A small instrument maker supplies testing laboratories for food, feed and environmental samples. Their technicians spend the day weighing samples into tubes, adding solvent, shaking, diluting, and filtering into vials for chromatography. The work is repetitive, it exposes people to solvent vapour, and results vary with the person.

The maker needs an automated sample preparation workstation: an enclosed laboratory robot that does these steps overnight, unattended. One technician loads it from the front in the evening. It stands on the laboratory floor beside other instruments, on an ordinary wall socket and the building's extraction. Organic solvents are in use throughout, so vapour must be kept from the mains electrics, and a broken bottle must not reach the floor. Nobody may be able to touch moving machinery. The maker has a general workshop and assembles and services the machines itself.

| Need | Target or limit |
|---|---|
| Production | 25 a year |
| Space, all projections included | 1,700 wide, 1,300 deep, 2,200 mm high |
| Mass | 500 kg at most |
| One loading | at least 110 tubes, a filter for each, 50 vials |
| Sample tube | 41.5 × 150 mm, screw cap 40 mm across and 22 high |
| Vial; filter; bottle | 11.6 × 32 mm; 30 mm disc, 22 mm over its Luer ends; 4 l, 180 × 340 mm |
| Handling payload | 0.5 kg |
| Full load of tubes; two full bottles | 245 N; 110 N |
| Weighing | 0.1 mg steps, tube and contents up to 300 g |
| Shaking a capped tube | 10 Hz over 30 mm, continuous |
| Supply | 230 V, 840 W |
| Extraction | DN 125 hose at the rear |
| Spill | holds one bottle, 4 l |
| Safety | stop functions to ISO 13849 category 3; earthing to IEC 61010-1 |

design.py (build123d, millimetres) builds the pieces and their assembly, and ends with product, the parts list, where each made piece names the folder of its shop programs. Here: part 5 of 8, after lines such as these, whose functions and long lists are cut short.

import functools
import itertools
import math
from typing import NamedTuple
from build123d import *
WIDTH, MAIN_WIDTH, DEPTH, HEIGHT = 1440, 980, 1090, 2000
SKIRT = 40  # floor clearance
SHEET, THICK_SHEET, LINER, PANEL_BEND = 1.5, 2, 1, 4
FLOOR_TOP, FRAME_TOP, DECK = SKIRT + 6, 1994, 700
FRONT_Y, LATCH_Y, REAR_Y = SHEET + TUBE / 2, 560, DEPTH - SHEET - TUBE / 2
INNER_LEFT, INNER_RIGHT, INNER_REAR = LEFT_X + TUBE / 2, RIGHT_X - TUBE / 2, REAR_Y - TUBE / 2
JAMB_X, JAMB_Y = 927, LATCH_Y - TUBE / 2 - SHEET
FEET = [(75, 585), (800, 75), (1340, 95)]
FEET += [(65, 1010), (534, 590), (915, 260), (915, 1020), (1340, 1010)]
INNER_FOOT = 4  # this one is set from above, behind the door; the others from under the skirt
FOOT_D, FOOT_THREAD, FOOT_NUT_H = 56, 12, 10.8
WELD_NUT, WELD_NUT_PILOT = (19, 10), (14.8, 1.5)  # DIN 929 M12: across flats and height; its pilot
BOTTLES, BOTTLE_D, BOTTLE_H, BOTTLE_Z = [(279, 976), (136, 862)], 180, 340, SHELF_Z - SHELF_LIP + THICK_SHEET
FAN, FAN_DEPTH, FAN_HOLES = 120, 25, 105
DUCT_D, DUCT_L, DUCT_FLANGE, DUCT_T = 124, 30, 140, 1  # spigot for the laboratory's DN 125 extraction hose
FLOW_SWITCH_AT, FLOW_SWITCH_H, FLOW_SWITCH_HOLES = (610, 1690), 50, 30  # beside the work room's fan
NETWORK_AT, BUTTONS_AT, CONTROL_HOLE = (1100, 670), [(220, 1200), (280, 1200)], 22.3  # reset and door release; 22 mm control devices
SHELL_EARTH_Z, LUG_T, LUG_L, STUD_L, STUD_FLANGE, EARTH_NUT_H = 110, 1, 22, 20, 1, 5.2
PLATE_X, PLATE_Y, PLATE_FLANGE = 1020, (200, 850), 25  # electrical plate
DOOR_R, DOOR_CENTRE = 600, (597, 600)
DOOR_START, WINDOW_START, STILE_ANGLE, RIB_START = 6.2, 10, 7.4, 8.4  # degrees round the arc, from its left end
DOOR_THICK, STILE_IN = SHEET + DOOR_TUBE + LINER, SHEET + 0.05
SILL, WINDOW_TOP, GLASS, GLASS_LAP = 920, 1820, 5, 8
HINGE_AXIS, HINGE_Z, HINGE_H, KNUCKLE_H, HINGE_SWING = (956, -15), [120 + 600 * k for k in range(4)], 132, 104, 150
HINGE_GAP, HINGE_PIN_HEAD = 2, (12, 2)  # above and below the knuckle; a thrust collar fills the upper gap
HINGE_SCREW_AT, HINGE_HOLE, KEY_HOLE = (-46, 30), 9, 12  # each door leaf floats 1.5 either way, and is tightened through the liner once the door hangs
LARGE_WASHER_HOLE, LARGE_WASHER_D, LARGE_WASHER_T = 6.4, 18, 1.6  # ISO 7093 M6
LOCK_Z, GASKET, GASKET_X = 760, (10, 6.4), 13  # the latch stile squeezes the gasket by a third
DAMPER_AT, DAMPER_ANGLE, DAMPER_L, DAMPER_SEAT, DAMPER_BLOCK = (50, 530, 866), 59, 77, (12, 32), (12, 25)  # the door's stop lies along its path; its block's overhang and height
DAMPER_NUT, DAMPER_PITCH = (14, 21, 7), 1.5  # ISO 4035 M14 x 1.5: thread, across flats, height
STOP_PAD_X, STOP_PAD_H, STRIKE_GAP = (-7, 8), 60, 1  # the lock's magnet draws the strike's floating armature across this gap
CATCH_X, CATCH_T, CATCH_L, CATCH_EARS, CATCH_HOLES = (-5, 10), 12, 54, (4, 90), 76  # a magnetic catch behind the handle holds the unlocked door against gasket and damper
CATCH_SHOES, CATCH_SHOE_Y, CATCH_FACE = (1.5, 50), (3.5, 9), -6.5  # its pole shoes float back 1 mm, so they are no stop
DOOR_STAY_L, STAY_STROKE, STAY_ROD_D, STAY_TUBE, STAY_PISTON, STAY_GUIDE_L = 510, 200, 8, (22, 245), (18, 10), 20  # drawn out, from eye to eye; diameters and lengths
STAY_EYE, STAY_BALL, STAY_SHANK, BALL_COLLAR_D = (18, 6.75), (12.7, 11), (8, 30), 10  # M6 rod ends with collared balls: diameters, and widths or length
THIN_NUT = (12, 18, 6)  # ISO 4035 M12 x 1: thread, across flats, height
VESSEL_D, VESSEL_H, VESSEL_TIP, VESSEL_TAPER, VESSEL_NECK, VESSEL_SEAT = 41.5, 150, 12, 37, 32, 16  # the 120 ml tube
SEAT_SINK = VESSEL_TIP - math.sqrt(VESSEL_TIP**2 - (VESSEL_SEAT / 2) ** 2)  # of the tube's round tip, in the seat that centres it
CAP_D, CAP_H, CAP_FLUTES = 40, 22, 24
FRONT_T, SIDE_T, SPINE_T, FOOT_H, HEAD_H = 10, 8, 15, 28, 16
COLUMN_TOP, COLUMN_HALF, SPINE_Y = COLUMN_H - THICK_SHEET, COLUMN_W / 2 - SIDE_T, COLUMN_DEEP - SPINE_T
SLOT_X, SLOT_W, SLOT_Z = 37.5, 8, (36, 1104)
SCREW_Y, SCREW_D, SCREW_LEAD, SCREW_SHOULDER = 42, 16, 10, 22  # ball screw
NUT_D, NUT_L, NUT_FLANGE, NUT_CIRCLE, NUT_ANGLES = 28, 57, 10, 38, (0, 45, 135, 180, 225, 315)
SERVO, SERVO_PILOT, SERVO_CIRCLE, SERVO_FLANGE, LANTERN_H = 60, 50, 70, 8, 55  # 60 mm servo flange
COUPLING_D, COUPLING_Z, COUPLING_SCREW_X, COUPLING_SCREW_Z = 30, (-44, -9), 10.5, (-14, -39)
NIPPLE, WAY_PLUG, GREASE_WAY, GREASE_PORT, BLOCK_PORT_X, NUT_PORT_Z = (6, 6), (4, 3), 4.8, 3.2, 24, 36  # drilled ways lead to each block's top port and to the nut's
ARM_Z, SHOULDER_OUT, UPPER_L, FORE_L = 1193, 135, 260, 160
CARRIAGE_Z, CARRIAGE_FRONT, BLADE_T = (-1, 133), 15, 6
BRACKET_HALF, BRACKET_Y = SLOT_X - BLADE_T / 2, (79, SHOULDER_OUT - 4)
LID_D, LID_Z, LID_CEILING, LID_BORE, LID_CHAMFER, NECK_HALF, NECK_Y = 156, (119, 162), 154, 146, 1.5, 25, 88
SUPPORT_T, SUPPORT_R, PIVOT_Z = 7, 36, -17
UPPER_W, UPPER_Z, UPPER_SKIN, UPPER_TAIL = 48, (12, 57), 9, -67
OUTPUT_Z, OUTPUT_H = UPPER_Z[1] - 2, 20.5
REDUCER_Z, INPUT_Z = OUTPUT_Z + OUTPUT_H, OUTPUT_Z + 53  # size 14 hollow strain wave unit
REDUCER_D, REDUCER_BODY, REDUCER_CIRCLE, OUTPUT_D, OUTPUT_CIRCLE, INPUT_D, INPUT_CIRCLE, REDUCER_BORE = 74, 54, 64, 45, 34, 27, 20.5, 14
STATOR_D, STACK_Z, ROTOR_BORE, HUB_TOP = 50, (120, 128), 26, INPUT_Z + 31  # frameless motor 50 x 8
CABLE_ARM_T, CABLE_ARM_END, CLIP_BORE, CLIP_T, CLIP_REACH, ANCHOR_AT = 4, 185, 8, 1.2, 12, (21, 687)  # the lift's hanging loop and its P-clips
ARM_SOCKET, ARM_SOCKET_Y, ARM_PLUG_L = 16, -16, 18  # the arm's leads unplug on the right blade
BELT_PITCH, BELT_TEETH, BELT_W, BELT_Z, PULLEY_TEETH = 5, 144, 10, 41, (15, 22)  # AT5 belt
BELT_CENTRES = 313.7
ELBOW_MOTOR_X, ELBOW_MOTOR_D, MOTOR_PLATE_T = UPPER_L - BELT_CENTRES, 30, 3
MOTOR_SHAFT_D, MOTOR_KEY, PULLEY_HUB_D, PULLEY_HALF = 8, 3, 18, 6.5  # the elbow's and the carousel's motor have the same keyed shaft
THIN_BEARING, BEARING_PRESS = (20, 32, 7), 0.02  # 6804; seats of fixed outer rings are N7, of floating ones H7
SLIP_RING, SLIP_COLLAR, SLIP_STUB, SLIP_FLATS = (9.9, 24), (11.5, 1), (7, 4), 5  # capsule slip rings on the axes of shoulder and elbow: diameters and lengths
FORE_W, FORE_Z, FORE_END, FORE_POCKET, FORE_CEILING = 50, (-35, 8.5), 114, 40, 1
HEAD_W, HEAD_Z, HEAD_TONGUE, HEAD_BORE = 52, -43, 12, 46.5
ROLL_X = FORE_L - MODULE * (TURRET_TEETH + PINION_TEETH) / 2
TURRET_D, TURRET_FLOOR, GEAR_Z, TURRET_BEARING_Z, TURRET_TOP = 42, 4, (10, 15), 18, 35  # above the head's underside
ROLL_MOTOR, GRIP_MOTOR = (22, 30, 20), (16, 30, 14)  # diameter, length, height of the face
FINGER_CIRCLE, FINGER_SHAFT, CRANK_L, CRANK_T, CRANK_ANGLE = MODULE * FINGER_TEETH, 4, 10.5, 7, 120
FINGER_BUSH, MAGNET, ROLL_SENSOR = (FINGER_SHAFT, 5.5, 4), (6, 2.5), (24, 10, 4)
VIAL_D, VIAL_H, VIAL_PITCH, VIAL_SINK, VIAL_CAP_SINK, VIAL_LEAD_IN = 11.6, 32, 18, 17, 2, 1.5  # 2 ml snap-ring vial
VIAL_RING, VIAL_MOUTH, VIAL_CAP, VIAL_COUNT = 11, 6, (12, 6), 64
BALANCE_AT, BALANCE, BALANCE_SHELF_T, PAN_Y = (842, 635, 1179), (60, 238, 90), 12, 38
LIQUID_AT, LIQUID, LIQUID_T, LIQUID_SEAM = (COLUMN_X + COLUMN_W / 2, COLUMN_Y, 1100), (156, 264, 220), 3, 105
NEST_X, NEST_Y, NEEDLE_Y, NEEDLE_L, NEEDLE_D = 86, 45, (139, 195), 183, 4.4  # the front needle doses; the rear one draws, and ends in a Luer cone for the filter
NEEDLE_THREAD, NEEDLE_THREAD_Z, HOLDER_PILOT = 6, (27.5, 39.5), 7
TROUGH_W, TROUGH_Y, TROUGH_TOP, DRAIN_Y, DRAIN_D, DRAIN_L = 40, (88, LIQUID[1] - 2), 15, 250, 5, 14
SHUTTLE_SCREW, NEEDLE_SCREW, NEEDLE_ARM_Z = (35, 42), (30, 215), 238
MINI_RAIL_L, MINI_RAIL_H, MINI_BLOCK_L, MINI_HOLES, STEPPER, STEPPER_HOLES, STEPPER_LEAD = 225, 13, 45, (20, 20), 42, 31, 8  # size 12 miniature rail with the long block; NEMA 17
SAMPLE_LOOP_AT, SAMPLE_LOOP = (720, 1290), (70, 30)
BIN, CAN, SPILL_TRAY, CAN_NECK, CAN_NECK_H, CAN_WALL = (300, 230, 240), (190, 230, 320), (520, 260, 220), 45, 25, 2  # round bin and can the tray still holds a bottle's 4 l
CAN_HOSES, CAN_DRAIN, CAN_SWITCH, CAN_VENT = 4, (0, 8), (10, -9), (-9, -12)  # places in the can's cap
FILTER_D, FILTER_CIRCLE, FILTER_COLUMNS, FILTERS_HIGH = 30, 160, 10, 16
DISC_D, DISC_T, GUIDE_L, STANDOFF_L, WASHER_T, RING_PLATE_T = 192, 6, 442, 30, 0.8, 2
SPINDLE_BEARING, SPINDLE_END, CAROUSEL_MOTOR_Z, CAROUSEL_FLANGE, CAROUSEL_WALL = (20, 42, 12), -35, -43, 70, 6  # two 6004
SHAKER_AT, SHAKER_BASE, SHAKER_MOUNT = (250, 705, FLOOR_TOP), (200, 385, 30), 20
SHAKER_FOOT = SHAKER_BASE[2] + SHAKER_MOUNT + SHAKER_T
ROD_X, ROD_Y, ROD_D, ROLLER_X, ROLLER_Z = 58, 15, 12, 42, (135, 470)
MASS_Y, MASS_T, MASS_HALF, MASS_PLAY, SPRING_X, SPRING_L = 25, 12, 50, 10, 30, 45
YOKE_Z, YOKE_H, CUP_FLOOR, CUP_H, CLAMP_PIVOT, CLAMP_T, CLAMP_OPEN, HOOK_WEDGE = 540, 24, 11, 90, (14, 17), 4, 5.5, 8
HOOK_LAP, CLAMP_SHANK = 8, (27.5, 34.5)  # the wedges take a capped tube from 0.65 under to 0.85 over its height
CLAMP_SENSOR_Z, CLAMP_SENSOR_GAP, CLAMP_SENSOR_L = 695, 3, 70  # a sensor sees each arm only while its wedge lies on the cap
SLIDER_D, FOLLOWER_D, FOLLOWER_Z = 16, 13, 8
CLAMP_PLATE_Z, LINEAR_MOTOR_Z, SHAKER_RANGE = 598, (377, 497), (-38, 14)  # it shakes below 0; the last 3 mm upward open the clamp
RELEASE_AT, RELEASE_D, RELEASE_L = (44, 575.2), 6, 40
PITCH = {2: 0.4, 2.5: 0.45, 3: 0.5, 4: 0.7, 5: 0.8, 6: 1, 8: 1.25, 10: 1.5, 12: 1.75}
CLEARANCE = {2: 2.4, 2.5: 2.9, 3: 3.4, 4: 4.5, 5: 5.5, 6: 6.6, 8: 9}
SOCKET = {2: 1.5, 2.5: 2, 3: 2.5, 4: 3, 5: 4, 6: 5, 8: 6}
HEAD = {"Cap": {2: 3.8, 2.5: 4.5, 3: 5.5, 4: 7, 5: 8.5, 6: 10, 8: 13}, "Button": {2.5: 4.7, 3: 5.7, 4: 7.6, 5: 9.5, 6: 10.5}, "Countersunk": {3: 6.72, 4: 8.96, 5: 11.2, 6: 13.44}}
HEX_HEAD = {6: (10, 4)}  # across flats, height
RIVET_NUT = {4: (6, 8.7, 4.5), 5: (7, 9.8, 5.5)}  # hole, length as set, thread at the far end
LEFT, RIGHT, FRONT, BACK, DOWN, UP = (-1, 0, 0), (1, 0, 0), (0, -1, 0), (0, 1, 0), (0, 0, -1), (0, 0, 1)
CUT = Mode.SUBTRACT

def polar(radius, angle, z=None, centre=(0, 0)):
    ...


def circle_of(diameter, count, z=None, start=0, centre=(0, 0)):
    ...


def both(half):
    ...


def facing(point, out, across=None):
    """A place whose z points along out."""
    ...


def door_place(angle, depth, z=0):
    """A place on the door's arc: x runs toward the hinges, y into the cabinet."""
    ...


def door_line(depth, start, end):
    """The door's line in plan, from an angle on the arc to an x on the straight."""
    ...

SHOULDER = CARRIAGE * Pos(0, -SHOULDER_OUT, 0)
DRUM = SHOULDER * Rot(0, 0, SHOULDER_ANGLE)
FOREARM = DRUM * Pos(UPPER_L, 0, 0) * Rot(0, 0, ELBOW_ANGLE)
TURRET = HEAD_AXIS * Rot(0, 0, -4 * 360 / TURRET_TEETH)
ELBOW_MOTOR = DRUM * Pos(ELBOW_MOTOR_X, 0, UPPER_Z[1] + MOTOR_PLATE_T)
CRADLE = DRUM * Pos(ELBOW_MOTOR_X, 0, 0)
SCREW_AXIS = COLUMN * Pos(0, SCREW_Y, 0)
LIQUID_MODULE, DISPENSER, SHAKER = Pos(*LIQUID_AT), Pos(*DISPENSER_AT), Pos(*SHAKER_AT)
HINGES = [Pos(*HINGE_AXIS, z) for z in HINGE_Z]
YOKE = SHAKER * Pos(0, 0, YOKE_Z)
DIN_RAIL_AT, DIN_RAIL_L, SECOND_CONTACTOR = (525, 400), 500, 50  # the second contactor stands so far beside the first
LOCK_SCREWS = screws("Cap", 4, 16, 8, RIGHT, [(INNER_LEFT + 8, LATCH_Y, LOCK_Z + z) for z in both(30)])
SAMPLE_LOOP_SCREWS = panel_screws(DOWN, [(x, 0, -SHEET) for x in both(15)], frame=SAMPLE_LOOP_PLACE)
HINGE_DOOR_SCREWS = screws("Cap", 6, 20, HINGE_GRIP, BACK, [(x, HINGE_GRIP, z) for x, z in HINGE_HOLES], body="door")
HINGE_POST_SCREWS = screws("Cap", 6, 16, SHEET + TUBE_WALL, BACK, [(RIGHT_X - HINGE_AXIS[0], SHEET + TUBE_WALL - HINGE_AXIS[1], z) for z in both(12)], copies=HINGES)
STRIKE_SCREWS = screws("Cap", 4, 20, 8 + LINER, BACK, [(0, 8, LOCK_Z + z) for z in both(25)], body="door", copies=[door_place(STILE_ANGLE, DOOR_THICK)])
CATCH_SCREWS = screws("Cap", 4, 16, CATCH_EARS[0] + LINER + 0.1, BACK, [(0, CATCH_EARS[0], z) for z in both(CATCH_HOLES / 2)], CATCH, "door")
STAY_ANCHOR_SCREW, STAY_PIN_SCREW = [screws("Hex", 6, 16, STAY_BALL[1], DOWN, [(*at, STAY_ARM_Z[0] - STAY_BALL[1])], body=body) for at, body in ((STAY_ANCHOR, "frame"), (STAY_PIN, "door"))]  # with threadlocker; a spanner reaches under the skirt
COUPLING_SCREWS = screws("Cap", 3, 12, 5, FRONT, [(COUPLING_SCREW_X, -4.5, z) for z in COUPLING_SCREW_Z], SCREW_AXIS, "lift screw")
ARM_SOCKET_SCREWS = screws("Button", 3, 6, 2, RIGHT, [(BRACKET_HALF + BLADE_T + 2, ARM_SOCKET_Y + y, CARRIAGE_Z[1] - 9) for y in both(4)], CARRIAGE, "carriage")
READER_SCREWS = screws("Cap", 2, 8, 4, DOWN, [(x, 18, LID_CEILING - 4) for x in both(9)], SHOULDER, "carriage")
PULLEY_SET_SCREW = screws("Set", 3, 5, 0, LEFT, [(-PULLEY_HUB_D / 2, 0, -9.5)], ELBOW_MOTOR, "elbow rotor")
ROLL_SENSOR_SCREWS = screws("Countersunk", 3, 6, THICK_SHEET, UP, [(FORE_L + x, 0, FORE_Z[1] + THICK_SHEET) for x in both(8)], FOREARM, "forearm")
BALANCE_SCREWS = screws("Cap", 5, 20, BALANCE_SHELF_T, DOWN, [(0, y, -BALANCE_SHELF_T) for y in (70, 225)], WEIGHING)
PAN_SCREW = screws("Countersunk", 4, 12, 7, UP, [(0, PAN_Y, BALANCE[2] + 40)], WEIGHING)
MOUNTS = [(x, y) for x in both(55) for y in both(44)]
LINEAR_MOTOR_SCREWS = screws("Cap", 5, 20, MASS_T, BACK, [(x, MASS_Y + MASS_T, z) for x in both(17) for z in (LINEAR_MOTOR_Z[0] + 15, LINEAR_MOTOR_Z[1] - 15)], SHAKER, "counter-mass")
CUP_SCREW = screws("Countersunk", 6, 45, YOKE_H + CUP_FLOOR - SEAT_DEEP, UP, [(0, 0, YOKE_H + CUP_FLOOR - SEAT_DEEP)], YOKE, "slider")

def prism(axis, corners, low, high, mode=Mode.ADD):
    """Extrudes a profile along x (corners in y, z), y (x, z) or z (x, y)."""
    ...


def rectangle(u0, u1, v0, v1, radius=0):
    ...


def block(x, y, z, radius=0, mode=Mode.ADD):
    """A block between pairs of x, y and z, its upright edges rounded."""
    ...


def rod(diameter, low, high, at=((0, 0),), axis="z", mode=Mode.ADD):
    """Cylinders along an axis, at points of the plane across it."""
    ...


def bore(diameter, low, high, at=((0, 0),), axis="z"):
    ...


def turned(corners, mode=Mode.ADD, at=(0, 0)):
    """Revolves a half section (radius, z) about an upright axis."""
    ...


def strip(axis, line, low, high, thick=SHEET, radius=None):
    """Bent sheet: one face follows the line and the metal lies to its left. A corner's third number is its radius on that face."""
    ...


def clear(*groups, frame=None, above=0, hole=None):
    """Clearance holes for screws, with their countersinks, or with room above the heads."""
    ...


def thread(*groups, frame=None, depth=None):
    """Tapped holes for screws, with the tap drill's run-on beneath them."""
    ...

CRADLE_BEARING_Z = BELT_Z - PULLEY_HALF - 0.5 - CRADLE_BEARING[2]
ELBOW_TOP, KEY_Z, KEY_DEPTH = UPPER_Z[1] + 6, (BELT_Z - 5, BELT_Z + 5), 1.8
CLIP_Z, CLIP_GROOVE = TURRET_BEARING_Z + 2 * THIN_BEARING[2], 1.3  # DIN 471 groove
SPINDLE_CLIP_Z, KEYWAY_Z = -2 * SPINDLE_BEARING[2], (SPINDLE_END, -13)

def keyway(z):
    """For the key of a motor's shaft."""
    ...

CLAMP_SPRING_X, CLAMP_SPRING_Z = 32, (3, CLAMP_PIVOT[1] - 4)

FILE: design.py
def make_clamp_arm():  # its spring drives a self-locking wedge onto the cap until the tube is tight in its seat
    x0, cap_top, rim = CLAMP_PIVOT[0], YOKE_H + CUP_FLOOR - SEAT_SINK + VESSEL_H - CLAMP_PIVOT[1], CAP_D / 2 - 2.8
    inner, outer = CLAMP_SHANK
    tip, root = ((x, cap_top + (rim - x) * math.tan(math.radians(HOOK_WEDGE))) for x in (rim - HOOK_LAP, inner))
    corners = [(x0 - 4.4, -4, 3), (48, -4, 1), (48, 4, 1), (outer, 4, 3), (outer, cap_top - 10), (outer - 1.5, cap_top + 7, 3), (tip[0], cap_top + 7, 2), (*tip, 0.5), (*root, 1.5), (inner, 4, 1), (x0 - 4.4, 4, 3)]
    with BuildPart() as arm:
        prism("y", [(x - x0, *rest) for x, *rest in corners], *both(CLAMP_T / 2))
        bore(4.05, -3, 3, axis="y")
    return arm.part


# ================================================================ bought parts
@functools.cache
def make_screw(head, size, length):
    r, tip = size / 2, 0.7 * PITCH[size]
    shank = [(0, -length), (r - tip, -length), (r, tip - length)]
    crown = HEAD[head][size] / 2 if head != "Set" else r
    top, shape = {"Cap": (size, [(r, 0), (crown, 0), (crown, 0.9 * size), (crown - 0.1 * size, size)]),
                  "Button": (0.55 * size, [(r, 0), (crown, 0), (crown, 0.1 * size), (0.75 * crown, 0.4 * size), (0.45 * crown, 0.55 * size)]),
                  "Countersunk": (0, [(r, r - crown), (crown, 0)]), "Set": (0, [(r, 0)])}[head]
    with BuildPart() as screw:
        turned([*shank, *shape, (0, top)])
        with BuildSketch(Plane.XY.offset(top)):
            RegularPolygon(SOCKET[size] * {"Cap": 0.5, "Set": 0.3}.get(head, 0.4), 6, major_radius=False)
        extrude(amount=-0.4 * size, mode=CUT)
    return screw.part


def make_hex_screw(size, length):
    r, tip, (across, height) = size / 2, 0.7 * PITCH[size], HEX_HEAD[size]
    with BuildPart() as screw:
        with BuildSketch():
            RegularPolygon(across / 2, 6, major_radius=False)
        extrude(amount=height)
        turned([(0, -length), (r - tip, -length), (r, tip - length), (r, 0), (0, 0)])
    return screw.part


def make_ring(inside, outside, low, high):
    with BuildPart() as ring:
        rod(outside, low, high)
        if inside:
            bore(inside, low, high)
    return ring.part


def make_large_washer_washer():
    with BuildPart() as washer:
        Cylinder(LARGE_WASHER_D / 2, LARGE_WASHER_T, align=(Align.CENTER, Align.CENTER, Align.MIN))
        fillet(washer.edges().filter_by(GeomType.CIRCLE).sort_by(Axis.Z)[-1], 0.2 * LARGE_WASHER_T)  # the punch rolls one edge over
        Hole(LARGE_WASHER_HOLE / 2)
    return washer.part


def make_inner_ring(inside, outside, width):
    land = inside + 0.32 * (outside - inside)
    with BuildPart() as ring:
        rod(land, 0, width)
        rod(land + 1.4, width / 2 - 1, width / 2 + 1)
        bore(inside, 0, width)
    return ring.part


def make_outer_ring(inside, outside, width):
    land = inside + 0.32 * (outside - inside)
    with BuildPart() as ring:
        rod(outside, 0, width)
        bore(land + 0.1, 0, width)
        bore(land + 1.5, width / 2 - 1.03, width / 2 + 1.03)
        for low in (0, width - 0.3):  # the seals lie below the faces
            bore(outside - 0.25 * (outside - inside), low, low + 0.3)
    return ring.part


def make_foot():
    with BuildPart() as foot:
        turned([(0, 0), (FOOT_D / 2 - 2, 0), (FOOT_D / 2, 2), (FOOT_D / 2, 9), (FOOT_D / 2 - 8, 14), (FOOT_THREAD / 2, 16), (FOOT_THREAD / 2, 64), (FOOT_THREAD / 2 - 1, 65), (0, 65)])
        for across, low, high, mode in ((17, 14, 22, Mode.ADD), (6, 58, 65, CUT)):  # a spanner turns it from below, or a key from above
            with BuildSketch(Plane.XY.offset(low)):
                RegularPolygon(across / 2, 6, major_radius=False)
            extrude(amount=high - low, mode=mode)
    return foot.part


def make_nut(size, across, height):
    with BuildPart() as nut:
        with BuildSketch():
            RegularPolygon(across / 2, 6, major_radius=False)
            Circle(size / 2, mode=CUT)
        extrude(amount=height)
    return nut.part


def make_weld_nut():
    hexagon = make_nut(FOOT_THREAD, *WELD_NUT)
    with BuildPart() as nut:
        add(hexagon)
        turned(rectangle(FOOT_THREAD / 2, WELD_NUT_PILOT[0] / 2, -WELD_NUT_PILOT[1], 0))
    return nut.part


def make_rivet_nut(size):
    hole, length, threaded = RIVET_NUT[size]
    with BuildPart() as nut:
        rod(hole, -length, 0)
        bore(size, -length, 0)
        bore(size + 0.6, threaded - length, 0)
    return nut.part


def make_weld_stud():  # ISO 13918 PT, M6
    with BuildPart() as stud:
        turned([(0, 0), (3.75, 0), (3.75, STUD_FLANGE), (3, STUD_FLANGE), (3, STUD_L - 0.6), (2.4, STUD_L), (0, STUD_L)])
    return stud.part


def make_earth_lug():
    with BuildPart() as lug:
        rod(12, 0, LUG_T)
        block((0, LUG_L), both(2.5), (0, LUG_T))
        rod(5, LUG_L - 9, LUG_L, [(0, 2.5)], "x")
        bore(6.4, 0, LUG_T)
    return lug.part


HINGE_BACK, HINGE_PIN, KNUCKLE_R = -HINGE_AXIS[1], 8, 11.5


def make_hinge_door_leaf():
    half, stop = HINGE_H / 2, polar(23, 360 - HINGE_SWING)
    with BuildPart() as leaf:
        prism("z", [(-58, HINGE_BACK), (-58, -2, 6), (-40, -KNUCKLE_R, 40), (KNUCKLE_R, -KNUCKLE_R, KNUCKLE_R), (KNUCKLE_R, KNUCKLE_R, KNUCKLE_R), (-30, KNUCKLE_R), (-32, HINGE_BACK)], -half, half)
        prism("y", [(-58, 16 - half, 4), (-36, -half, 60), (20, -half), (20, half), (-36, half, 60), (-58, half - 16, 4)], -20, 20, Mode.INTERSECT)
        block((stop[0], 30), both(20), both(KNUCKLE_H / 2 + HINGE_GAP), mode=CUT)
        bore(HINGE_PIN + 0.1, -half, half)
        thread(HINGE_DOOR_SCREWS, frame=HINGES[0])
    return leaf.part


def make_hinge_frame_leaf():
    with BuildPart() as leaf:
        rod(27, *both(KNUCKLE_H / 2))
        prism("z", [(-8, 0), (23.5, 0, 0.4), (23.5, HINGE_BACK), (-8, HINGE_BACK)], *both(KNUCKLE_H / 2))
        rod(2 * HINGE_PIN, KNUCKLE_H / 2, KNUCKLE_H / 2 + HINGE_GAP)
        bore(HINGE_PIN, *both(HINGE_H / 2))
        thread(HINGE_POST_SCREWS, frame=HINGES[0], depth=12)
    return leaf.part


def make_hinge_pin():  # a drift from below drives it out
    r, (head, height), top = HINGE_PIN / 2, HINGE_PIN_HEAD, HINGE_H / 2 + 0.2
    with BuildPart() as pin:
        turned([(0, 1 - top), (r - 1, 1 - top), (r, 3 - top), (r, top), (head / 2, top), (head / 2, top + height, 1.5), (0, top + height)])
    return pin.part


def make_liner_plug():
    r = KEY_HOLE / 2
    with BuildPart() as plug:
        turned([(0, 1), (r + 1.5, 1, 0.8), (r + 1.5, 0), (r, 0), (r, -LINER), (r + 0.5, -LINER), (r - 1, -LINER - 2), (r - 2, -LINER - 2), (r - 2, 0), (0, 0)])
    return plug.part


def make_damper():
    r = DAMPER_NUT[0] / 2
    with BuildPart() as damper:
        turned([(0, 0), (r - 1.5, 0), (r - 1, 0.5), (r - 1, 6), (r, 6), (r, DAMPER_L - 0.7), (r - 0.7, DAMPER_L), (0, DAMPER_L)])
    return damper.part


STAY_MOUTH = STAY_SHANK[1] + STAY_TUBE[1]  # from the case's eye
STAY_END_STOP = STAY_MOUTH - STAY_GUIDE_L


def rod_end():
    """An eye about z, its shank along x."""
    rod(STAY_EYE[0], *both(STAY_EYE[1] / 2))
    rod(STAY_SHANK[0], STAY_BALL[0] / 2 + 1, STAY_SHANK[1], axis="x")
    Sphere(STAY_BALL[0] / 2 + 0.04, mode=CUT)


def make_stay_case():
    with BuildPart() as case:
        rod_end()
        rod(STAY_TUBE[0], STAY_SHANK[1], STAY_MOUTH, axis="x")
        bore(STAY_PISTON[0] + 0.1, STAY_END_STOP - STAY_STROKE - STAY_PISTON[1], STAY_END_STOP, axis="x")
        bore(STAY_ROD_D + 0.1, STAY_END_STOP, STAY_MOUTH, axis="x")
    return case.part


def make_stay_rod():
    piston = DOOR_STAY_L - STAY_END_STOP
    with BuildPart() as ram:
        rod_end()
        rod(STAY_ROD_D, STAY_SHANK[1], piston, axis="x")
        rod(STAY_PISTON[0], piston, piston + STAY_PISTON[1], axis="x")
    return ram.part


def make_stay_ball():
    (diameter, width), hole = STAY_BALL, STAY_PIN_SCREW.size + 0.1
    with BuildPart() as ball:
        Sphere(diameter / 2)
        rod(2 * diameter, *both(width / 2), mode=Mode.INTERSECT)
        rod(BALL_COLLAR_D, *both(width / 2))
        bore(hole, *both(width / 2))
    return ball.part


def make_clamp_sensor():
    r = THIN_NUT[0] / 2
    with BuildPart() as sensor:
        turned([(0, 0), (r - 0.8, 0), (r - 0.8, 5), (r, 5), (r, CLAMP_SENSOR_L - 0.7), (r - 0.7, CLAMP_SENSOR_L), (0, CLAMP_SENSOR_L)])
    return sensor.part


def make_grease_nipple():  # flush, for a pointed nozzle
    r, length = NIPPLE[0] / 2, NIPPLE[1]
    with BuildPart() as nipple:
        turned([(0.8, -length), (r - 0.4, -length), (r, 0.4 - length), (r, 0), (r - 0.7, 0), (0.8, -1.5)])
    return nipple.part


def make_window():
    lap = math.degrees(GLASS_LAP / DOOR_R)
    with BuildPart() as pane:
        strip("z", door_line(SHEET, WINDOW_START - lap, DOOR_CENTRE[0] + GLASS_LAP - 1), SILL - GLASS_LAP, WINDOW_TOP + GLASS_LAP, GLASS)
    return pane.part


def make_gasket():
    with BuildPart() as gasket:
        block((GASKET_X - GASKET[0] / 2, GASKET_X + GASKET[0] / 2), (JAMB_Y - GASKET[1], JAMB_Y), (SKIRT + 5, HEIGHT - 5))
    return gasket.part


def make_grommet(hole):
    r = hole / 2
    with BuildPart() as grommet:
        turned([(r - 2.5, 2), (r + 3, 2, 1), (r + 3, 0), (r, 0), (r, -SHEET), (r + 0.8, -SHEET), (r - 1, -SHEET - 2), (r - 2.5, -SHEET - 2)])
    return grommet.part


def make_cable_clip():
    r = CLIP_BORE / 2 + CLIP_T
    with BuildPart() as clip:
        rod(2 * r, -5, 5, [(0, r)], "y")
        block((0, CLIP_REACH + 5), both(5), (0, 2 * CLIP_T))
        bore(CLIP_BORE, -5, 5, [(0, r)], "y")
        bore(4.4, 0, 2 * CLIP_T, [(CLIP_REACH, 0)])
    return clip.part


def make_guard_lock():
    with BuildPart() as lock:
        block((INNER_LEFT, INNER_LEFT + 30), (JAMB_Y + 1, LATCH_Y + 18), (LOCK_Z - 45, LOCK_Z + 45), 2)
        clear(LOCK_SCREWS, above=30)
    return lock.part


def make_lock_strike():
    foot = [tuple((door_place(STILE_ANGLE, DOOR_THICK + 0.1) * Pos(x, y)).position)[:2] for x, y in ((-7, 0), (8, 0), (8, 42))]
    with BuildPart() as strike:
        prism("z", [*foot, (INNER_LEFT + 28, JAMB_Y + 1 - STRIKE_GAP), (INNER_LEFT + 2, JAMB_Y + 1 - STRIKE_GAP), (INNER_LEFT - 1, JAMB_Y - 5)], LOCK_Z - 35, LOCK_Z + 35)
        clear(STRIKE_SCREWS, above=60)
    return strike.part


def make_door_catch():
    with BuildPart() as catch:
        block(CATCH_X, (0, CATCH_T), both(CATCH_L / 2))
        block(CATCH_X, (0, CATCH_EARS[0]), both(CATCH_EARS[1] / 2))
        for y in CATCH_SHOE_Y:
            block((CATCH_FACE, CATCH_X[0]), (y, y + CATCH_SHOES[0]), both(CATCH_SHOES[1] / 2))
        clear(CATCH_SCREWS)
    return catch.part


def make_lamp():
    with BuildPart() as lamp:
        block(both(300), both(15), (-14, 0), 3)
        block(both(320), both(10), (-3, 0), 3)
        bore(CLEARANCE[4], -3, 0, [(x, 0) for x in both(310)])
    return lamp.part


def make_fan():
    with BuildPart() as fan:
        block(both(FAN / 2), both(FAN / 2), (0, FAN_DEPTH), 5)
        bore(FAN - 4, 0, FAN_DEPTH)
        rod(42, 0, FAN_DEPTH)
        with Locations((0, 0, FAN_DEPTH - 2)), PolarLocations(FAN / 4 + 8, 4):
            Box(FAN / 2 - 17, 6, 4)
        bore(4, 0, FAN_DEPTH, [(x, y) for x in both(FAN_HOLES / 2) for y in both(FAN_HOLES / 2)])
    return fan.part


def make_duct_spigot():
    with BuildPart() as spigot:
        block(both(DUCT_FLANGE / 2), both(DUCT_FLANGE / 2), (0, DUCT_T), 5)
        rod(DUCT_D, 0, DUCT_L)
        bore(DUCT_D - 2 * DUCT_T, 0, DUCT_L)
        bore(CLEARANCE[4], 0, DUCT_T, [(x, y) for x in both(FAN_HOLES / 2) for y in both(FAN_HOLES / 2)])
    return spigot.part


def make_flow_switch():  # its probe reaches across the fan's mouth
    with BuildPart() as switch:
        prism("y", rectangle(*both(15), *both(FLOW_SWITCH_H / 2), 2), -45, 0)
        rod(8, 0, 75, [(-35, 15)], "x")
        bore(4, -9, 0, [(0, z) for z in both(FLOW_SWITCH_HOLES / 2)], "y")
    return switch.part


def make_inlet():
    with BuildPart() as inlet:
        block(both(15.5), both(25.5), (0, 3), 2)
        block(both(13.9), both(23.9), (-45, 0), 1.5)
        block(both(14.5), both(5), (-SHEET - 3, -SHEET))  # snap lugs
        prism("z", [(-12, -20), (12, -20), (12, -8), (8, -3), (-8, -3), (-12, -8)], -13, 3, CUT)
        block(both(9), (5, 18), (3, 6), 1)
    return inlet.part


def make_stop_button():
    with BuildPart() as button:
        turned([(0, -36), (11, -36), (11, 0), (15, 0), (15, 12), (9, 12), (9, 18), (20, 20), (20, 27), (14, 32), (0, 33)])
    return button.part


def make_push_button():
    with BuildPart() as button:
        turned([(0, -36), (11, -36), (11, 0), (14.5, 0), (14.5, 6), (13, 8), (11, 8), (11, 7), (0, 7)])
    return button.part


def make_network_socket():
    with BuildPart() as coupler:
        turned([(0, -30), (11, -30), (11, 0), (14.5, 0), (14.5, 4), (0, 4)])
        prism("z", [(-5.9, -3), (-2, -3), (-2, -5.5), (2, -5.5), (2, -3), (5.9, -3), (5.9, 3.9), (-5.9, 3.9)], -10, 4, CUT)  # RJ45
    return coupler.part


def make_plate_spacer():
    length = PLATE_X - MAIN_WIDTH
    with BuildPart() as post:
        with BuildSketch():
            RegularPolygon(4, 6, major_radius=False)
        extrude(amount=length)
        rod(4, -8, 0)
        bore(4, length - 10, length)
    return post.part


ARM_SOCKET_TOP, BLADE_FACE = CARRIAGE_Z[1] + 1 + ARM_SOCKET, BRACKET_HALF + BLADE_T


def make_arm_socket():
    y = tuple(ARM_SOCKET_Y + side for side in both(ARM_SOCKET / 2))
    with BuildPart() as case:
        block((SLOT_X - ARM_SOCKET / 2, SLOT_X + ARM_SOCKET / 2), y, (ARM_SOCKET_TOP - ARM_SOCKET, ARM_SOCKET_TOP), 2)
        block((BLADE_FACE, BLADE_FACE + 2), y, (CARRIAGE_Z[1] - 14, ARM_SOCKET_TOP - ARM_SOCKET))
        bore(12, ARM_SOCKET_TOP - 9, ARM_SOCKET_TOP, [(SLOT_X, ARM_SOCKET_Y)])
        clear(ARM_SOCKET_SCREWS)
    return case.part


def make_arm_plug():
    with BuildPart() as plug:
        turned([(0, -7), (5.5, -7), (6, -6.5), (6, 0), (7.5, 0), (7.5, ARM_PLUG_L - 3), (6.5, ARM_PLUG_L), (0, ARM_PLUG_L)])
    return plug.part


def make_slip_ring_case():  # its collar seats on z = 0
    r, length = SLIP_RING[0] / 2, SLIP_RING[1]
    with BuildPart() as case:
        turned([(0, -length), (r - 0.5, -length), (r, 0.5 - length), (r, 0), (0, 0)])
        rod(SLIP_COLLAR[0], 0, SLIP_COLLAR[1])
        bore(SLIP_STUB[0] + 0.06, 1.5 - length, SLIP_COLLAR[1])
        bore(SLIP_STUB[0] + 1.1, -3.05, -0.95)
    return case.part


def make_slip_ring_rotor():
    r, tip = SLIP_STUB[0] / 2, SLIP_COLLAR[1] + SLIP_STUB[1]
    with BuildPart() as rotor:
        rod(SLIP_STUB[0], 2 - SLIP_RING[1], tip)
        rod(SLIP_STUB[0] + 1, -3, -1)
        for side in both(1):
            flat = side * SLIP_FLATS / 2
            prism("x", [(flat, SLIP_COLLAR[1]), (flat, tip - 0.7), (flat - side * 0.7, tip), (2 * flat, tip), (2 * flat, SLIP_COLLAR[1])], -r, r, CUT)
    return rotor.part


def make_roll_sensor():
    length, width, height = ROLL_SENSOR
    with BuildPart() as sensor:
        block((FORE_L - length / 2, FORE_L + length / 2), both(width / 2), (FORE_Z[1] - height, FORE_Z[1]), 2)
        thread(ROLL_SENSOR_SCREWS, depth=height)
    return sensor.part


def make_follower():
    with BuildPart() as follower:
        turned([(0, -10), (2.5, -10), (2.5, 0), (4, 0), (4, 1.5), (FOLLOWER_D / 2, 1.5), (FOLLOWER_D / 2, 10.5), (0, 10.5)])
    return follower.part


def make_unit(length, width, depth):
    with BuildPart() as unit:
        block(both(length / 2), both(width / 2), (0, depth), 2)
        block(both(length / 2 + 16), both(15), (0, 2), 3)
        block(both(length / 2 - 10), (-width / 2 - 10, -width / 2), (8, 22))  # row of keyed sockets
        bore(CLEARANCE[4], 0, 2, [(x, 0) for x in both(length / 2 + 8)])
    return unit.part


def make_din_rail():  # EN 60715, 35 x 7.5
    side = [(13.5, 0), (13.5, 6.5), (17.5, 6.5), (17.5, 7.5), (12.5, 7.5), (12.5, 1)]
    with BuildPart() as rail:
        prism("x", side + [(-y, z) for y, z in side[::-1]], *both(DIN_RAIL_L / 2))
        bore(CLEARANCE[4], 0, 1, [(x, 0) for x in both(DIN_RAIL_L / 2 - 15)])
    return rail.part


def make_din_unit(width):
    side = [(17.5, 7.5), (17.5, 6.5), (16.8, 6.5), (18, 4), (45, 4), (45, 50), (22, 50), (22, 72)]
    with BuildPart() as unit:
        prism("x", side + [(-y, z) for y, z in side[::-1]], *both(width / 2))
    return unit.part


def make_rail(length, width, height, waist, holes, hole, sink_d, seat):
    side = [(width / 2, 0), (width / 2, 0.5 * height), (waist / 2, 0.62 * height), (waist / 2, 0.75 * height), (width / 2, 0.87 * height), (width / 2, height)]
    with BuildPart() as rail:
        prism("x", side + [(-y, z) for y, z in side[::-1]], *both(length / 2))
        bore(hole, 0, height, holes)
        bore(sink_d, seat, height, holes)
    return rail.part


def make_rail_block(length, width, z, rail, holes, size, depth, port=None):
    (rail_w, height, waist), play = rail, 0.03
    side = [(rail_w / 2 + play, 0), (rail_w / 2 + play, 0.5 * height + play), (waist / 2 + play, 0.62 * height + play), (waist / 2 + play, 0.75 * height - play), (rail_w / 2 + play, 0.87 * height - play), (rail_w / 2 + play, height + play)]
    with BuildPart() as carriage:
        block(both(length / 2), both(width / 2), z)
        prism("x", side + [(-y, h) for y, h in side[::-1]], -length, length, CUT)
        bore(size, z[1] - depth, z[1], [(x, y) for x in both(holes[0] / 2) for y in both(holes[1] / 2)])
        if port:
            bore(GREASE_PORT, height, z[1], [(port, 0)])
    return carriage.part


SCREW_TOP = COLUMN_TOP - HEAD_H


def make_ball_screw():
    z = SCREW_SHOULDER
    with BuildPart() as screw:
        turned([(0, z - 45), (5, z - 45), (5, z - 30), (6, z - 30), (6, z), (SCREW_D / 2, z), (SCREW_D / 2, SCREW_TOP - 2), (6.5, SCREW_TOP), (5.005, SCREW_TOP), (5.005, SCREW_TOP + 11), (0, SCREW_TOP + 11)])
    return screw.part


def make_ball_nut():
    with BuildPart() as nut:
        rod(48, -NUT_FLANGE, 0)
        block(both(30), both(20), (-NUT_FLANGE, 0), mode=Mode.INTERSECT)
        rod(NUT_D - 0.02, 0, NUT_L - NUT_FLANGE)
        bore(SCREW_D + 0.06, -NUT_FLANGE, NUT_L)
        bore(5.5, -NUT_FLANGE, 0, [polar(NUT_CIRCLE / 2, a) for a in NUT_ANGLES])
        bore(GREASE_PORT, 0, NUT_D, [(0, NUT_PORT_Z - CARRIAGE_Z[0])], "y")
    return nut.part


def make_lock_nut(size, diameter, height, face):
    with BuildPart() as nut:
        turned([(size / 2, 0), (face / 2, 0), (face / 2, 0.5), (diameter / 2, 0.5), (diameter / 2, height), (size / 2, height)])
        with Locations((0, 0, height)), PolarLocations(diameter / 2, 4):
            Box(2.4, 3, 2 * height - 1, mode=CUT)
    return nut.part


def make_coupling():
    with BuildPart() as coupling:
        rod(COUPLING_D, *COUPLING_Z)
        bore(10, -24, COUPLING_Z[1])
        bore(14, COUPLING_Z[0], -24)
        for z in COUPLING_SCREW_Z:  # slits of the clamping hubs
            block((0, COUPLING_D), both(0.5), (z - 5, z + 5), mode=CUT)
        clear(COUPLING_SCREWS, above=12)
        thread(COUPLING_SCREWS, depth=12)
    return coupling.part


def make_servo_case():
    half = SERVO / 2
    side = [(18, -half), (18, -18), (half, -18)]
    with BuildPart() as case:
        block(both(half), both(half), (-SERVO_FLANGE, 0), 2)
        prism("z", [tuple((Rot(0, 0, a) * Pos(*p)).position)[:2] for a in range(0, 360, 90) for p in side], -135, -SERVO_FLANGE)
        rod(SERVO_PILOT - 0.02, 0, 3)
        block(both(10), (half, half + 14), (-125, -95), 2)  # keyed plug
        bore(14.1, -60, 3)
        bore(5.5, -SERVO_FLANGE, 0, circle_of(SERVO_CIRCLE, 4, start=45))
    return case.part


def make_motor_shaft(diameter, inside, outside, flat=0, key=None):
    with BuildPart() as shaft:
        rod(diameter, -inside, outside)
        if flat:
            block((diameter / 2 - flat, diameter), both(diameter), (3, outside), mode=CUT)
        if key:
            block((0, diameter / 2 + 1.2), both(MOTOR_KEY / 2), key)
    return shaft.part


def make_gearmotor_case(diameter, length, shaft, pilot, holes, size):
    with BuildPart() as case:
        turned([(0, -length), (diameter / 2 - 1, -length), (diameter / 2, 1 - length), (diameter / 2, 0), (pilot / 2, 0), (pilot / 2, 1), (0, 1)])
        bore(shaft + 0.06, -10, 1)
        bore(size, -2 * size, 0, holes)
    return case.part


def make_buffer(diameter, height, stud, stud_l, hole=0):
    with BuildPart() as buffer:
        rod(diameter, 0, height)
        rod(stud, -stud_l, 0)
        if hole:
            bore(stud, height - hole, height)
    return buffer.part


def make_limit_switch():
    with BuildPart() as switch:
        prism("y", rectangle(-26, 26, -7, 7, 2), FRONT_T, FRONT_T + 4.2)
        bore(4, 0, 20, [(x, 0) for x in both(18)], "y")
    return switch.part


def make_reducer_housing():
    with BuildPart() as case:
        turned([(0, -26), (REDUCER_BODY / 2 - 0.8, -26), (REDUCER_BODY / 2 - 0.01, -25.2), (REDUCER_BODY / 2 - 0.01, 0), (REDUCER_D / 2, 0), (REDUCER_D / 2, 7), (REDUCER_BODY / 2, 7), (REDUCER_BODY / 2, 17.2), (REDUCER_BODY / 2 - 0.8, 18), (0, 18)])
        bore(3.5, 0, 7, circle_of(REDUCER_CIRCLE, 8))
        bore(OUTPUT_D + 0.1, 2.2, 19)
        bore(18.1, -26, 19)
    return case.part


def make_reducer_output():
    with BuildPart() as disc:
        turned([(9.05, 2.3), (OUTPUT_D / 2 - 0.01, 2.3), (OUTPUT_D / 2 - 0.01, OUTPUT_H - 0.2), (OUTPUT_D / 2 - 0.2, OUTPUT_H), (9.05, OUTPUT_H)])
        bore(3, OUTPUT_H - 4.5, OUTPUT_H, circle_of(OUTPUT_CIRCLE, 8, start=22.5))
    return disc.part


def make_reducer_input():
    with BuildPart() as shaft:
        turned([(REDUCER_BORE / 2, -32.5), (INPUT_D / 2 - 0.01, -32.5), (INPUT_D / 2 - 0.01, -26.1), (9, -26.1), (9, 20), (REDUCER_BORE / 2, 20)])
        bore(3, -32.5, -28, circle_of(INPUT_CIRCLE, 6))
    return shaft.part


def make_stator():
    low, high = STACK_Z
    with BuildPart() as stator:
        turned([(17.5, low), (18.3, low), (18.3, low - 4, 1), (23.4, low - 4, 1), (23.4, low), (STATOR_D / 2, low), (STATOR_D / 2, high), (23.4, high), (23.4, high + 6.5), (18.3, high + 6.5), (18.3, high), (17.5, high)])
    return stator.part


def make_encoder_reader():
    with BuildPart() as reader:
        block(both(5.5), (14, 23), (HUB_TOP + 0.5, LID_CEILING), 1)
        block(both(11.5), (15, 21), (LID_CEILING - 4, LID_CEILING), 2.5)
        clear(READER_SCREWS)
    return reader.part


def make_joint_drive():
    with BuildPart() as drive:
        block(both(25), both(12), (0, 2), 2)
        block(both(18), both(12), (2, 9), 1)
        block(both(15), both(4), (9, 12))  # row of keyed sockets
        bore(CLEARANCE[2.5], 0, 2, [(x, 0) for x in both(22)])
    return drive.part


def pulley_teeth(teeth, low, high):
    r = teeth * BELT_PITCH / (2 * math.pi) - 0.5
    gap = [(r, -1.6), (r - 1.4, -1), (r - 1.4, 1), (r, 1.6)]
    prism("z", [polar(radius, 360 * k / teeth + math.degrees(s / r)) for k in range(teeth) for radius, s in gap], low, high)


def flanged_pulley(teeth, flange, z):
    pulley_teeth(teeth, z - PULLEY_HALF + 1, z + PULLEY_HALF - 1)
    for low in (z - PULLEY_HALF, z + PULLEY_HALF - 1):
        rod(flange, low, low + 1)


def make_motor_pulley():
    z = BELT_Z - UPPER_Z[1] - MOTOR_PLATE_T
    with BuildPart() as pulley:
        flanged_pulley(PULLEY_TEETH[0], 28, z)
        rod(PULLEY_HUB_D, z + PULLEY_HALF, z + 12.5)
        rod(10.4, z - PULLEY_HALF - 0.5, z - PULLEY_HALF)  # stands on the bearing's inner ring
        bore(MOTOR_SHAFT_D, z - 8, 0)
        keyway((z - 8, 0))
        thread(PULLEY_SET_SCREW)
    return pulley.part


def make_elbow_pulley():
    z = (BELT_Z - PULLEY_HALF, BELT_Z + PULLEY_HALF)
    with BuildPart() as pulley:
        flanged_pulley(PULLEY_TEETH[1], 39, BELT_Z)
        bore(THIN_BEARING[0] + 0.02, *z)
        block((0, THIN_BEARING[0] / 2 + 1.4), both(1.5), z, mode=CUT)
    return pulley.part

def make_belt():
    r0, r1 = (teeth * BELT_PITCH / (2 * math.pi) for teeth in PULLEY_TEETH)
    lean = math.degrees(math.asin((r1 - r0) / BELT_CENTRES))
    with BuildPart() as belt:
        for offset, mode in ((0.5, Mode.ADD), (-0.5, CUT)):
            small, large = r0 + offset, r1 + offset
            side = [(*polar(small / math.cos(math.radians(90 - lean) / 2), 135 + lean / 2, centre=(ELBOW_MOTOR_X, 0)), small), (*polar(large / math.cos(math.radians(90 + lean) / 2), 45 + lean / 2, centre=(UPPER_L, 0)), large)]
            prism("z", side + [(x, -y, r) for x, y, r in side[::-1]], BELT_Z - BELT_W / 2, BELT_Z + BELT_W / 2, mode)
    return belt.part


def make_key():
    with BuildPart() as key:
        prism("x", rectangle(-1.5, 1.5, *KEY_Z, 1.5), THIN_BEARING[0] / 2 - KEY_DEPTH, THIN_BEARING[0] / 2 - KEY_DEPTH + 3)
    return key.part


def make_circlip():
    with BuildPart() as clip:
        rod(24, 0, 1.2)
        bore(19, 0, 1.2)
        block((0, 13), both(1.5), (0, 1.2), mode=CUT)
    return clip.part


def make_stepper_case(length, shaft, gearbox=0):
    half = STEPPER / 2
    with BuildPart() as case:
        block(both(half), both(half), (-length - gearbox, -gearbox), 5)
        if gearbox:
            rod(36, -gearbox, 0)
        rod(22, 0, 2)
        bore(shaft + 0.06, -20, 2)
        bore(3, -5, 0, circle_of(28, 4, start=45) if gearbox else [(x, y) for x in both(STEPPER_HOLES / 2) for y in both(STEPPER_HOLES / 2)])
    return case.part


def make_lead_nut():
    with BuildPart() as nut:
        rod(22, 0, 3.5)
        rod(10.2, -10, 0)
        bore(8.06, -10, 3.5)
        bore(3.5, 0, 3.5, [(x, 0) for x in both(8)])
    return nut.part


def make_needle():  # a ground point, and behind it a Luer cone of 6 % taper
    tip, r, (low, collar) = -NEEDLE_L - 20, NEEDLE_D / 2, NEEDLE_THREAD_Z
    with BuildPart() as needle:
        turned([(0.6, tip), (0.75, tip), (2, tip + 4), (r, tip + 10.7), (r, low), (NEEDLE_THREAD / 2, low), (NEEDLE_THREAD / 2, collar), (4.5, collar), (4.5, 52), (2.5, 54), (2.5, 66), (0.6, 66)])
        prism("y", [(-1, tip - 0.4), (2.2, tip - 0.4), (2.2, tip + 3.6)], -r, r, CUT)
        for side in both(1):  # these grooves vent the tube past its septum
            block(sorted((side * (r - 0.7), side * 3)), both(0.4), (tip + 13, -12), mode=CUT)
    return needle.part


def make_level_probe():
    with BuildPart() as probe:
        turned([(0, -10), (3, -10), (3, 0), (7, 0), (7, 28), (3, 28), (3, 56), (0, 56)])
    return probe.part


def make_pump():
    with BuildPart() as pump:
        prism("y", rectangle(-22, 22, -63, 63, 2), -85, 0)
        block(both(15), (-110, -85), (30, 60), 3)  # selector valve
        rod(16, -35, 30, [(0, -98)])
        rod(5, -55, -35, [(0, -98)])
        block(both(6), (-104, -85), (-61, -55))
        bore(4, -9, 0, [(0, z) for z in both(50)], "y")
    return pump.part


def make_sample_loop():
    diameter, length = SAMPLE_LOOP
    with BuildPart() as spool:
        rod(diameter - 4, 0, length)
        for low in (0, length - 2):
            rod(diameter, low, low + 2)
        thread(SAMPLE_LOOP_SCREWS)
    return spool.part


def make_balance():
    width, length, height = BALANCE
    with BuildPart() as cell:
        block(both(width / 2), (0, length), (0, height), 1.5)
        turned([(0, height), (29, height), (29, height + 32), (8, height + 32), (8, height + 33), (0, height + 33)], at=(0, PAN_Y))
        thread(BALANCE_SCREWS, PAN_SCREW)
    return cell.part


def make_standoff():
    with BuildPart() as post:
        with BuildSketch():
            RegularPolygon(3.5, 6, major_radius=False)
        extrude(amount=STANDOFF_L)
        for low in (0, STANDOFF_L - 10):
            bore(4, low, low + 10)
    return post.part


def make_linear_motor():
    with BuildPart() as motor:
        block(both(MASS_Y), both(MASS_Y), LINEAR_MOTOR_Z, 3)
        bore(SLIDER_D + 0.06, *LINEAR_MOTOR_Z)
        thread(LINEAR_MOTOR_SCREWS)
    return motor.part


def make_slider():
    with BuildPart() as slider:
        rod(SLIDER_D, LINEAR_MOTOR_Z[0] - 30, YOKE_Z)
        thread(CUP_SCREW, frame=SHAKER)
    return slider.part


def make_roller():
    seat, middle = ROD_X - ROLLER_X - 0.03, MASS_Y - ROD_Y
    rim = seat - math.sqrt((ROD_D / 2) ** 2 - 5**2)
    with BuildPart() as roller:
        turned([(2.5, 0), (5, 0), (5, middle - 5.5), (rim, middle - 5.5), (rim, middle + 5.5), (5, middle + 5.5), (5, 16), (2.5, 16)])
        with Locations((0, 0, middle)):
            Torus(seat, ROD_D / 2, mode=CUT)
    return roller.part


def make_spring(diameter, wire, length, turns):
    with BuildPart() as spring:
        with BuildLine() as coil:
            Helix((length - wire) / turns, length - wire, (diameter - wire) / 2, center=(0, 0, wire / 2))
        with BuildSketch(Plane(origin=coil.line @ 0, z_dir=coil.line % 0)):
            Circle(wire / 2)
        sweep(is_frenet=True)
    return spring.part


def make_dowel(diameter, length):
    r = diameter / 2
    with BuildPart() as pin:
        turned([(0, 0), (r - 0.4, 0), (r, 0.4), (r, length - 0.4), (r - 0.4, length), (0, length)])
    return pin.part


def make_vessel():
    r, neck = VESSEL_D / 2, VESSEL_NECK / 2
    with BuildPart() as vessel:
        for wall, mode in ((0, Mode.ADD), (1.4, CUT)):
            turned([(0, wall), (VESSEL_TIP - wall, wall, VESSEL_TIP - wall), (VESSEL_TIP - wall, VESSEL_TIP), (r - wall, VESSEL_TAPER), (r - wall, 119 - wall / 2), (neck - wall, 125 - wall / 2), (neck - wall, VESSEL_H - 2), (0, VESSEL_H - 2)], mode)
    return vessel.part


def make_cap():
    low = VESSEL_H - CAP_H
    with BuildPart() as cap:
        turned([(VESSEL_NECK / 2, low), (CAP_D / 2, low), (CAP_D / 2 - 0.8, VESSEL_H - 2), (CAP_D / 2 - 2.8, VESSEL_H), (5, VESSEL_H), (5, VESSEL_H - 1), (0, VESSEL_H - 1), (0, VESSEL_H - 2), (VESSEL_NECK / 2, VESSEL_H - 2)])
        with BuildSketch(Plane.XY.offset(low + 3)):
            with PolarLocations(CAP_D / 2, CAP_FLUTES):
                RegularPolygon(1.3, 4)
        extrude(amount=CAP_H, mode=CUT)
    return cap.part


def make_vial():
    r, mouth, ring = VIAL_D / 2, VIAL_MOUTH / 2, VIAL_RING / 2
    with BuildPart() as vial:
        turned([(0, 0), (r, 0), (r, 21), (4, 24), (4, 27), (ring, 27), (ring, VIAL_H), (mouth, VIAL_H), (mouth, 23.7), (r - 1, 20.7), (r - 1, 1), (0, 1)])
    return vial.part


def make_vial_cap():
    with BuildPart() as cap:
        rod(VIAL_CAP[0], 0, VIAL_CAP[1])
        bore(VIAL_RING, 0, VIAL_CAP[1] - 1)
    return cap.part


def make_filter():  # Luer ends, 6 % taper
    with BuildPart() as body:
        turned([(0, -11), (2, -11), (2.2, -2), (FILTER_D / 2, -2), (FILTER_D / 2, 2), (3.2, 2), (3.2, 11), (0, 11)])
    return body.part


def make_bottle():
    r = BOTTLE_D / 2
    with BuildPart() as bottle:
        for wall, mode in ((0, Mode.ADD), (3, CUT)):
            turned([(0, wall), (r - wall, wall, 12 - wall), (r - wall, 209, 45 - wall), (20 - wall, BOTTLE_H - 30, 12), (20 - wall, BOTTLE_H - wall), (0, BOTTLE_H - wall)], mode)
        turned(rectangle(19, 23, BOTTLE_H - 24, BOTTLE_H - 18, 1.5))  # the neck's bead
    return bottle.part


def make_can(width, depth, height, neck=0):
    with BuildPart() as can:
        block(both(width / 2), both(depth / 2), (0, height), 25)
        block(both(width / 2 - CAN_WALL), both(depth / 2 - CAN_WALL), (CAN_WALL, height - CAN_WALL * bool(neck)), 25 - CAN_WALL, CUT)
        if neck:
            rod(neck, height, height + CAN_NECK_H)
            bore(neck - 6, height - CAN_WALL, height + CAN_NECK_H)
    return can.part


def make_can_cap():
    with BuildPart() as cap:
        rod(CAN_NECK + 7, -15, 4)
        bore(CAN_NECK, -15, 0)
        rod(18, 4, 45, [CAN_VENT])  # charcoal filter
        rod(8, -80, 12, [CAN_SWITCH])  # level switch
        bore(3.2, 0, 4, [(x, 0) for x in both(CAN_HOSES)])
        bore(DRAIN_D + 2.2, 0, 4, [CAN_DRAIN])
    return cap.part


# ================================================================ places of the remaining parts
ELBOW = DRUM * Pos(UPPER_L, 0, 0)
ELBOW_BEARINGS = [ELBOW * Pos(0, 0, z) for z in (UPPER_Z[0], UPPER_Z[1] - THIN_BEARING[2])]
TURRET_BEARINGS = [TURRET * Pos(0, 0, TURRET_BEARING_Z + k * THIN_BEARING[2]) for k in range(2)]
SMALL_BEARINGS = [SCREW_AXIS * Pos(0, 0, SCREW_SHOULDER - 8 * k) for k in (1, 2)] + [SHOULDER * Pos(0, 0, PIVOT_Z)]
TOP_BEARING = SCREW_AXIS * Pos(0, 0, SCREW_TOP)
PULLEY_BEARING = CRADLE * Pos(0, 0, CRADLE_BEARING_Z)
SPINDLE_BEARINGS = [DISPENSER * Pos(0, 0, -k * SPINDLE_BEARING[2]) for k in (1, 2)]
CIRCLIPS = [TURRET * Pos(0, 0, CLIP_Z), DISPENSER * facing((0, 0, SPINDLE_CLIP_Z), DOWN)]
FINGER_BUSHES = [TURRET * Pos(*at) for z in (0, GEAR_Z[0]) for at in circle_of(2 * FINGER_CIRCLE, 3, z)]
PUSH_BUTTONS, NETWORK_SOCKET = [facing((MAIN_WIDTH, *at), RIGHT) for at in BUTTONS_AT], facing((NETWORK_AT[0], DEPTH, NETWORK_AT[1]), BACK, LEFT)
WELD_NUTS = [facing((*at, SKIRT), DOWN) if k == INNER_FOOT else Pos(*at, FLOOR_TOP) for k, at in enumerate(FEET)]  # a nut on the floor plate's other side locks each foot
CAN_TOP = FLOOR_TOP + CAN_WALL + CAN[2] + CAN_NECK_H
LIFT_MOTOR = SCREW_AXIS * Pos(0, 0, -LANTERN_H)
REDUCER = SHOULDER * facing((0, 0, REDUCER_Z), DOWN, RIGHT)
REDUCER_OUTPUT = DRUM * facing((0, 0, REDUCER_Z), DOWN, RIGHT)
ELBOW_MOTOR_FACE = ELBOW_MOTOR * facing((0, 0, 0), DOWN, RIGHT)
ROLL_MOTOR_FACE = FOREARM * facing((ROLL_X, 0, HEAD_Z + ROLL_MOTOR[2]), DOWN, RIGHT)
GRIP_MOTOR_FACE = TURRET * facing((0, 0, GRIP_MOTOR[2]), DOWN, RIGHT)
MOUNT_PLACES = [SHAKER * Pos(*at, SHAKER_BASE[2]) for at in MOUNTS]
MASS_SPRINGS = [SHAKER * Pos(x, MASS_Y + MASS_T / 2, SHAKER_FOOT) for x in both(SPRING_X)]
CLAMP_SPRINGS = [YOKE * Pos(x, 0, CLAMP_SPRING_Z[0]) for x in (CLAMP_SPRING_X, -CLAMP_SPRING_X)]
RELEASE_PINS = [SHAKER * facing((x, MASS_Y + MASS_T, RELEASE_AT[1]), FRONT) for x in (RELEASE_AT[0], -RELEASE_AT[0])]
PLATE_BUSHES = [LIQUID_MODULE * facing((NEEDLE_SCREW[0], LIQUID[1], 140), BACK), SHAKER * facing((0, MASS_Y, sum(LINEAR_MOTOR_Z) / 2), BACK)]
